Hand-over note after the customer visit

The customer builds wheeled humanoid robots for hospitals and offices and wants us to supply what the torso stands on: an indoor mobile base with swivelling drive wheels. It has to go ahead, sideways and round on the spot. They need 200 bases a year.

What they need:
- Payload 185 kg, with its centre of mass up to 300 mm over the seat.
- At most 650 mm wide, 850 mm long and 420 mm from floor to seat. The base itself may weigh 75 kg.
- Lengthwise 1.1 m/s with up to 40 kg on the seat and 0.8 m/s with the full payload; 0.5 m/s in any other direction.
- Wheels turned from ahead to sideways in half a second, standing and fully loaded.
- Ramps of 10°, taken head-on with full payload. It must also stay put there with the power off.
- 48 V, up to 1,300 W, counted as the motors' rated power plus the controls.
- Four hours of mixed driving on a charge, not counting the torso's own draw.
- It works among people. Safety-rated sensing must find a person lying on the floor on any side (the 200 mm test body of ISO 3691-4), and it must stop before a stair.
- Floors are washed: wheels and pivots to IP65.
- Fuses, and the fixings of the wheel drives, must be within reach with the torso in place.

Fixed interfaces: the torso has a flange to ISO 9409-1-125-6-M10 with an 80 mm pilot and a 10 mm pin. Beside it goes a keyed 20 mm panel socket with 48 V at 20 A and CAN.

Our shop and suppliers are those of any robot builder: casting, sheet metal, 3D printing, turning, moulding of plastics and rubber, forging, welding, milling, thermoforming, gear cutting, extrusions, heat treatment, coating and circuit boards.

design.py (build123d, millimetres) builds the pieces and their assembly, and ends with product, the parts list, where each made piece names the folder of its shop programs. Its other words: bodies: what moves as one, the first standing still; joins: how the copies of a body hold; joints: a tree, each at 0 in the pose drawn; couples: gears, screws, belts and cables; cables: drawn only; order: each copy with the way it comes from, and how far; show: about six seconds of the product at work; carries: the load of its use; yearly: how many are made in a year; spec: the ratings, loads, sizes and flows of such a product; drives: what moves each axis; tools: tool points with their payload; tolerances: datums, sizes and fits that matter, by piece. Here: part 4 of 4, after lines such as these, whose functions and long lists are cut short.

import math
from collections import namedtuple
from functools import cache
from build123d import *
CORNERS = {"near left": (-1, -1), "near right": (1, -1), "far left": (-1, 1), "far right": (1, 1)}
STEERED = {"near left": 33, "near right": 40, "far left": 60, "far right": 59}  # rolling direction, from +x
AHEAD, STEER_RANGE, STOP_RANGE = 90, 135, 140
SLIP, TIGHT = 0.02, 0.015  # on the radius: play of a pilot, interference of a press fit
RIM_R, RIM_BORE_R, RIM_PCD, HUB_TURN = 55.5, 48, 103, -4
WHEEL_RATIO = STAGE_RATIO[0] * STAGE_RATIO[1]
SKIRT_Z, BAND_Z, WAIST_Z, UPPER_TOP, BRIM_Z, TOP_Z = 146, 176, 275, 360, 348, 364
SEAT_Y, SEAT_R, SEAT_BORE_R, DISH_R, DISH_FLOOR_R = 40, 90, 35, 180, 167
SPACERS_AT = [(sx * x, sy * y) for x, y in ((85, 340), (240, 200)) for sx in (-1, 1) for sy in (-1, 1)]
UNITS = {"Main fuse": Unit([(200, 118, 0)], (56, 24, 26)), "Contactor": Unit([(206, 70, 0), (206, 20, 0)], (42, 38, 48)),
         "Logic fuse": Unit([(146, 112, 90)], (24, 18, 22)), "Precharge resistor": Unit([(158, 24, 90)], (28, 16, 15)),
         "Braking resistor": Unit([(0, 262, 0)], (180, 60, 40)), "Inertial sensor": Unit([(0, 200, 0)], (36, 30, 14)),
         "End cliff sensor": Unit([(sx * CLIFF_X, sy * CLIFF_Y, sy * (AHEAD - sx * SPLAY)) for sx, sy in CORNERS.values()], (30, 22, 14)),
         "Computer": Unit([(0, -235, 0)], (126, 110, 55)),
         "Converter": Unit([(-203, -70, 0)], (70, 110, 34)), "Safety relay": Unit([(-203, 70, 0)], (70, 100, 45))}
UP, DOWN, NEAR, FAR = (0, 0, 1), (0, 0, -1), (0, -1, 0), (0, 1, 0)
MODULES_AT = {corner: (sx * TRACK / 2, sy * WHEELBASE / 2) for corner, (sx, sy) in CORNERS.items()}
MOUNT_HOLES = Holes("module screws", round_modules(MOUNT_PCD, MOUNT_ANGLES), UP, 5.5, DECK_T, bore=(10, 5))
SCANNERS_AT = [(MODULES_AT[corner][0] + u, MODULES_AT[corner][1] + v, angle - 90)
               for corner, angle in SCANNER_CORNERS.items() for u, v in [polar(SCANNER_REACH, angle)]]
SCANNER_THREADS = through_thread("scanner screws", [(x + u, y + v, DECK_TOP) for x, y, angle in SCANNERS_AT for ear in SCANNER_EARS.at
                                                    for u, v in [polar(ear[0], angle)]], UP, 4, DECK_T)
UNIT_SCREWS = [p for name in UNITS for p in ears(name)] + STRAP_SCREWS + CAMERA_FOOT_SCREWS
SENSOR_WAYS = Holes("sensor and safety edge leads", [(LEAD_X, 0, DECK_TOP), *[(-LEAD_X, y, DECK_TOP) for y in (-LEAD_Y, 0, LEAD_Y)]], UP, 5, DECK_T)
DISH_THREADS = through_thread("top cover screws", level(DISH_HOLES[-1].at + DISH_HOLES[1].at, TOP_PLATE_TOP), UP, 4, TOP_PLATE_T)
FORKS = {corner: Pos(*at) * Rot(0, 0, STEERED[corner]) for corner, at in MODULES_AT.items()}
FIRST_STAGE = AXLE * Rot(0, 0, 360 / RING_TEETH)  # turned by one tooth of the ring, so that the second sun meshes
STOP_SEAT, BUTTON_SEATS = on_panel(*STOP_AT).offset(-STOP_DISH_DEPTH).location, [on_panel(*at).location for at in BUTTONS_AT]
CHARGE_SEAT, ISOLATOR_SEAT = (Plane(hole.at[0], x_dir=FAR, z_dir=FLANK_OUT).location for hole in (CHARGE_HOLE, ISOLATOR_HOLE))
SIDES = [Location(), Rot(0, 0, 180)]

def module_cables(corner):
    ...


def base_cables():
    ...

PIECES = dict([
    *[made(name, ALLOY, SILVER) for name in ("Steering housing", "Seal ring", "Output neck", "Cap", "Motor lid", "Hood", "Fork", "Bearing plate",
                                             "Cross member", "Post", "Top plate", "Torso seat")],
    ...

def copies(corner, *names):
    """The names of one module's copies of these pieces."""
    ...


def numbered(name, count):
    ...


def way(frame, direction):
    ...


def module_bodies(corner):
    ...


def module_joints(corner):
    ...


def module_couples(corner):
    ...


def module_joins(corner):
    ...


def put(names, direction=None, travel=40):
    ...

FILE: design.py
def module_order(corner):
    near, far = way(FORKS[corner], NEAR), way(FORKS[corner], FAR)

    def step(direction, *names, travel=45, only=slice(None)):
        return put([f"@{corner} {name[1:]}" for name in names if name[0] == "@"] +
                   [copy for name in names if name[0] != "@" for copy in copies(corner, name)[only]], direction, travel)

    def group(name, first, *steps):
        return {"group": f"{corner} {name}", "steps": [step(None, first), *steps]}

    def both(name):
        return f"{name} inner", f"{name} outer"

    one, two = slice(0, 1), slice(1, 2)
    planets = [{"group": f"{corner} planet {n}", "steps": [step(None, "First planet", only=slice(n, n + 1)), step(near, *both("Planet bearing"), only=slice(n, n + 1))]}
               for n in range(3)]
    pins = [{"group": f"{corner} pin {n}", "steps": [step(way_in, name, only=slice(n, n + 1)) for way_in, name in
                                                     ((None, "Second pin"), (far, "Needle cage"), (far, "Second planet"), (far, "Thrust washer"))]} for n in range(3)]
    return [
        group("bell", "Rotor bell", step(near, "Wheel rotor"), step(near, "Encoder magnet"), step(far, "Brake armature", "Brake spring"),
              step(far, "Armature screw")),
        group("rotor set", "Bearing plate", step(near, *both("Pinion bearing"), only=one), step(far, "Pinion spacer"),
              step(far, *both("Pinion bearing"), only=two), step(near, "Brake magnet"),
              step(far, "Brake screw"), step(far, "Plate pin"), step(far, "Pinion shaft"), step(near, "Pinion shim"),
              step(way(FORKS[corner] * FIRST_STAGE, (1, 0, 0)), "Pinion key"), step(near, "@bell")),
        *planets, *pins,
        group("first stage", "First carrier", step(far, "Sun gear"), step(far, *both("Pilot bearing")), step(near, "First pin"), step(near, "Planet shim"),
              *[step(near, f"@planet {n}") for n in range(3)]),
        group("second stage", "Second carrier", *[step(near, f"@pin {n}") for n in range(3)]),
        group("drum", "Hub drum", step(near, *both("Far bearing"), travel=70), step(far, "Far seal"), step(far, "Stub axle"),
              step(near, "@second stage", travel=70), step(far, "Carrier screw"), step(near, *both("Main bearing"), travel=70)),
        group("lid", "Hub lid", step(far, *both("Near bearing")), step(near, "Near seal"), step(far, "Lid O-ring")),
        group("tread", "Rim", step(far, "Tyre")),
        group("wheel unit", "Motor core", step(far, "Lead guard"), step(far, "Wheel encoder"), step(far, "Encoder screw"), step(far, "Wheel stator"),
              step(far, "@rotor set"), step(far, "Ring gear"), step(far, "Ring gear screw"), step(far, "@first stage"),
              step(far, "@drum", travel=70), step(near, "@lid"), step(near, "Lid screw"), step(far, "@tread", travel=80), step(near, "Rim screw")),
        group("sealing ring", "Seal ring", step(UP, "Output seal"), step(DOWN, "Stop pin"), step(UP, "Seal ring dowel")),
        group("wave shaft", "Steering shaft", step(DOWN, "Wave generator"), step(DOWN, "Wave screw")),
        group("motor lid", "Motor lid", step(UP, "Lead grommet")),
        group("board", "Steering board", step(UP, "Board grommet")),
        group("steering motor", "Cap", step(UP, "Steering stator"), step(UP, *both("Shaft bearing"), only=one), step(DOWN, "@wave shaft", travel=60),
              step(UP, "Steering rotor"), step(UP, *both("Shaft bearing"), only=two), step(UP, "Shaft wave washer"), step(UP, "Motor O-ring"), step(UP, "@motor lid"),
              step(UP, "Motor lid screw"), step(UP, "Encoder ring"), step(UP, "Encoder head"), step(UP, "Head screw")),
        group("hood", "Hood", step(UP, "Gland"), step(DOWN, "Cell holder", "Minus contact", "Plus contact"), step(DOWN, "Backup cell")),
        group("leg set", "Fork", step(UP, "Fork dowel"), step(UP, "Cable saddle")),
        group("module", "Steering housing", step(UP, "Module dowel"), step(DOWN, "Slewing outer ring", "Slewing inner ring"),
              step(DOWN, "@sealing ring"), step(DOWN, "Outer ring screw"),
              step(DOWN, "Output neck"), step(DOWN, "Inner ring screw"), step(UP, "Cable tube"), step(UP, "Flexspline", travel=70), step(UP, "Flexspline screw", travel=70),
              step(UP, "Circular spline", travel=60), step(UP, "Spline screw"), step(UP, "Cap O-ring", "Spigot O-ring"), step(UP, "@steering motor", travel=60),
              step(UP, "Cap screw"), step(UP, "Hood O-ring"),
              step(UP, "Steering board spacer"), step(UP, "@board"), step(UP, "Steering board screw"), step(UP, "@hood"), step(UP, "Hood screw"),
              step(DOWN, "@leg set"), step(DOWN, "Fork screw", travel=130), step(DOWN, "@wheel unit", travel=110), step(DOWN, "Slot plug"),
              *[step(side, name, only=which) for side, which in ((near, one), (far, two)) for name in ("Axle washer", "Axle nut")],
              step(near, "Thermal pad", "Wheel board spacer"), step(near, "Wheel board"), step(near, "Wheel board screw"),
              step(near, "Cover gasket"), step(near, "Gasket spacer"), step(near, "Side cover"), step(near, "Cover screw")),
    ]


def base_order():
    def out_of(seat, side):
        return way(seat, (0, 0, side))

    frames = [{"group": f"trestle {k}", "steps": [put([f"Cross member-{k + 1}"]), put(numbered("Post", 4)[2 * k:2 * k + 2], UP),
                                                 put(numbered("Post foot screw", 4)[2 * k:2 * k + 2], DOWN)]} for k in range(2)]
    blocks = [{"group": f"block {k}", "steps": [put([f"Side block-{k + 1}"]), put(numbered("Block insert", 4)[2 * k:2 * k + 2], way(side, (-1, 0, 0))),
                                               put([f"Cliff sensor-{k + 1}"], DOWN)]} for k, side in enumerate(SIDES)]
    buttons = [put([f"{name}-{k + 1}"], out_of(seat, side)) for k, seat in enumerate(BUTTON_SEATS) for name, side in (("Push button", 1), ("Button nut", -1))]
    return [
        *frames, *blocks,
        {"group": "camera", "steps": [put(["Camera bracket-1"]), put(["Camera-1"], NEAR), put(numbered("Camera screw", 2), FAR)]},
        {"group": "panel", "steps": [put(["Control panel-1"]), put(["Window-1"], NEAR), put(["Stop button-1"], out_of(STOP_SEAT, 1)),
                                     put(["Stop button nut-1"], out_of(STOP_SEAT, -1)), *buttons]},
        {"group": "skirt", "steps": [put(["Lower shell-1"]), put(["@panel"], FAR, 60), put(numbered("Safety edge", 2), DOWN)]},
        {"group": "upper", "steps": [put(["Upper shell-1"]), put(["Charge socket-1"], out_of(CHARGE_SEAT, 1)),
                                     put(["Charge socket nut-1"], out_of(CHARGE_SEAT, -1)), put(["Isolator-1"], out_of(ISOLATOR_SEAT, -1)),
                                     put(numbered("Isolator screw", 2), out_of(ISOLATOR_SEAT, 1))]},
        {"group": "seat plate", "steps": [put(["Top plate-1"]), put(numbered("Seat dowel", 2), UP), put(["Torso socket-1"], UP), put(["Torso socket nut-1"], DOWN)]},
        put(["Deck-1"]), put(numbered("Deck grommet", len(SENSOR_WAYS.at)), UP),
        *[put([f"@{corner} module"], DOWN, 100) for corner in CORNERS], put(numbered("Module screw", len(MOUNT_HOLES.at)), UP),
        *[put([f"@trestle {k}"], UP) for k in range(2)], put(numbered("Cross member screw", 8), UP),
        put(["Battery-1"], UP, 160), put(numbered("Battery pad", 4), UP), put(numbered("Battery strap", 2), UP, 160),  # pads sticky side up
        put([copy for name in UNITS for copy in numbered(name, len(UNITS[name].at))], UP, 160), put(["@camera"], UP, 100),
        put(numbered("Equipment screw", len(UNIT_SCREWS)), UP), put(numbered("Power board spacer", 4), UP), put(["Power board-1"], UP, 160),
        put(numbered("Power board screw", 4), UP), put(numbered("Shell spacer", len(SPACERS_AT)), UP),
        put(numbered("Scanner", len(SCANNERS_AT)), DOWN, 100), put(numbered("Scanner screw", len(SCANNER_THREADS.at)), DOWN, 100),
        put(["@skirt"], UP, 220), put(["@upper"], UP, 100), put(numbered("Shell screw", len(SPACERS_AT)), UP),
        *[put(names, way(side, (x, 0, 0))) for k, side in enumerate(SIDES) for names, x in (([f"@block {k}"], 1), (numbered("Block screw", 4)[2 * k:2 * k + 2], -1))],
        put(["@seat plate"], UP), put(numbered("Post head screw", 4), UP), put(["Torso seat-1"], UP), put(numbered("Seat screw", 6), UP),
        # Each half of the top is laid on clear of the torso's flange and slid home.
        *[{"put": [half], "path": [[0, end * (SEAT_R + 30), 0], [0, 0, 40]]} for half, end in (("Top cover-1", -1), ("Far top cover-1", 1))],
        put(numbered("Top cover screw", len(DISH_THREADS.at)), UP),
    ]


def steer(heading):
    return {f"{corner} steering": (heading(corner) if callable(heading) else heading) - STEERED[corner] for corner in CORNERS}


def travel(angle, spin=0):
    return {f"{corner} travel": angle + spin * CORNERS[corner][0] for corner in CORNERS}


def on_the_spot(corner):
    return AHEAD + math.degrees(math.atan(MODULES_AT[corner][1] / MODULES_AT[corner][0]))


product = {
    "name": "Mobile base with four steer-and-drive wheel modules",
    "yearly": 200,
    "pieces": PIECES,
    "bodies": {"frame": ["Deck-1"], **{name: members for corner in CORNERS for name, members in module_bodies(corner).items()}},
    "joins": [*[join for corner in CORNERS for join in module_joins(corner)],
              ["Control panel-1", "Lower shell-1", "glue"], ["Window-1", "Control panel-1", "glue"],
              *[[f"Safety edge-{k}", "Lower shell-1", "clamp"] for k in (1, 2)], *[[f"Cliff sensor-{k}", f"Side block-{k}", "glue"] for k in (1, 2)],
              *[[f"Battery pad-{k + 1}", f"Battery strap-{k // 2 + 1}", "glue"] for k in range(4)],
              *[[dowel, "Top plate-1", "press"] for dowel in numbered("Seat dowel", 2)],
              *[[grommet_copy, "Deck-1", "press"] for grommet_copy in numbered("Deck grommet", len(SENSOR_WAYS.at))],
              *[[f"Block insert-{k + 1}", f"Side block-{k // 2 + 1}", "press"] for k in range(4)]],  # the inserts are melted in
    "joints": [joint for corner in CORNERS for joint in module_joints(corner)],
    "couples": [couple for corner in CORNERS for couple in module_couples(corner)],
    # Steering: 0.32 N m x 50 x 0.75, peak threefold. Travel: 0.64 N m x 15 x 0.9, peak threefold. Both motors run to 3,000 rpm.
    # Each brake holds 0.8 N m x 15 at its wheel: 770 N in all and 580 N on three wheels, against 430 N for 250 kg on a slope of 10 degrees.
    # With the payload's centre up to 300 over the seat the base tips at 0.28 g and 376 N sideways and at 0.37 g and 520 N lengthwise, each
    #   for the worst load. So the controller, which is set to the torso's mass with all that it may carry, limits by direction and load:
    #     course                          speed                                         torque a wheel   longest stop   a struck wheel tips it from
    #     within 15 degrees of the length 1.31 m/s with up to 40 kg on the seat         12 N m           390            1.45 m/s
    #                                     0.9 m/s with more                             12 N m           290            0.98 m/s
    #     any other, and turning          0.6 m/s                                       8.6 N m          175            0.76 m/s
    #   It starts and slows at 1.5 m/s2 at most, takes slopes lengthwise, and gives the peak torque only under 0.2 m/s, for a sill.
    #   The stops count 0.15 s until the brakes bite, and the trailing wheels unloaded and skidding. At 0.6 m/s the base has less energy than it
    #   takes to tip it, with any load: 44 J against 54 J when full.
    # The steering's zero is found against the stop pin, and the backup cell keeps its count of turns.
    "drives": [drive for corner in CORNERS for drive in (
        {"joint": f"{corner} steering", "by": copies(corner, "Steering stator", "Steering rotor"), "rated": 12, "peak": 36, "speed": 360},
        {"joint": f"{corner} travel", "by": copies(corner, "Wheel stator", "Wheel rotor"), "rated": 8.6, "peak": 25, "speed": 6 * 3000 / WHEEL_RATIO, "brake": True})],
    "tools": [{"on": "Torso seat-1", "at": [0, SEAT_Y, TOP_Z], "payload_kg": 185}],
    "carries": [{"on": ["Torso seat-1"], "newtons": 1815}],
    # Rails: 48 V drives (54.8 V when full), from the battery through the isolator, the 70 A fuse and both contactors to the power board,
    #   25 A rated, 66 A peak; five 20 A branches: the modules and the torso. The first contactor closes first, and the resistor across the second
    #   charges the bus. Over 57.5 V the chopper gives the braking resistor 1.2 kW; it lets go at 56.7 V. Nothing else joins this rail to the battery.
    #   48 V keep-alive, from the 7.5 A logic fuse behind the isolator: the converter (5 A fuse), the drive boards' 3.3 V (0.07 A, 0.25 A fuse) and,
    #   through another such fuse and a contact of the safety relay, RUN (the gate drivers' 12 V, 0.05 A). A 33 ohm resistor in each of these two keeps the
    #   inrush to 1.7 A, and the harness from ringing.
    #   24 V, regulated, from the converter, 10 A: computer, safety relay, contactor coils, scanners and, through a 2 A fuse, the four brakes (0.83 A).
    # Each module: one cable (48 V on an XT30 plug; keep-alive, RUN, CAN, BRAKE and its RETURN on a 7-way plug) from the power board through the gland
    #   to the steering board, which drives the steering motor (2.5 A, 7.5 A peak) and reads its encoder; the same cores go on down the tube to the
    #   wheel board, which drives the wheel motor (4.7 A, 14 A peak, MR30 plug), reads its encoder and passes the brake's pair on, all through the
    #   hollow axle. Each controller has six lines to its bridge, and opens all six switches on over-current, a fault or a reset.
    #   The torso socket has the same cores.
    # Stop button, safety edges, scanners, the braking resistor's thermal switch and the computer's drive request go to the safety relay. It opens
    #   RUN, both contactors, BRAKE and RETURN at once: with no software between, the bridges lose their gate supply and the brakes close.
    #   Either of the two contacts closes the brakes. The relay reads BRAKE and RETURN back, tries each contact alone at every start, and stays off
    #   if one is welded or a core is shorted.
    # The first push button wakes the battery's BMS, the second resets the safety relay and the third goes to the computer. The fourth goes with both
    #   its contacts to the safety relay, which frees the brakes of a stopped base while it is held, for 30 s at most. The relay takes only a new
    #   press of both contacts, and none while the stop button is down. A flat battery takes its charger for that, at the charge socket of the BMS.
    # Each scanner sees along one end and one side, 130 over the floor, where it meets the lying 200 mm test body of ISO 3691-4. Its field reaches
    #   700 beyond the ends and 400 beyond the sides, and is never muted; the safety edges only back it up.
    # The four end cliff sensors look at the floor 670 ahead of their wheels and 77 outside their tracks, and those in the side blocks 550 beyond the
    #   wheels. However a drop is skewed, they give 560 of warning on a lengthwise course and 380 on any other. They, the camera, the inertial sensor,
    #   the scanners' and the BMS's data go to the computer, and its CAN to the power board.
    # The wheel's wires are stranded and lie loose in grommet and tube; they twist over the 115 from the loop under the hood to the fork's saddle.
    # Their plugs pass grommet hole, tube, channel, window and axle nut. The leads in the axle are fed in from outside and soldered in the open hub;
    #   the module's cable is made up with its gland and hood.
    "cables": [*[lead for corner in CORNERS for lead in module_cables(corner)], *base_cables()],
    "order": [*[step for corner in CORNERS for step in module_order(corner)], *base_order()],
    "show": [{"move": steer(AHEAD), "seconds": 0.6}, {"move": travel(360), "seconds": 1.2},
             {"move": steer(0), "seconds": 0.6}, {"move": travel(720), "seconds": 1.2},
             {"move": steer(on_the_spot), "seconds": 0.7}, {"move": travel(720, 360), "seconds": 1.2},
             {"move": steer(lambda corner: STEERED[corner]), "seconds": 0.6}],
    # The rim's seat alone centres the tread, which runs true within 0.15.
    "tolerances": {"Hub drum": {"features": [{"at": [RIM_BORE_R - SLIP, 0, 0], "size": "h7"}]},
                   "Rim": {"features": [{"at": [RIM_BORE_R, 0, 0], "size": "H7"}]}},
    "spec": {"grams": 65000, "volts": 48, "watts": 1300},
}
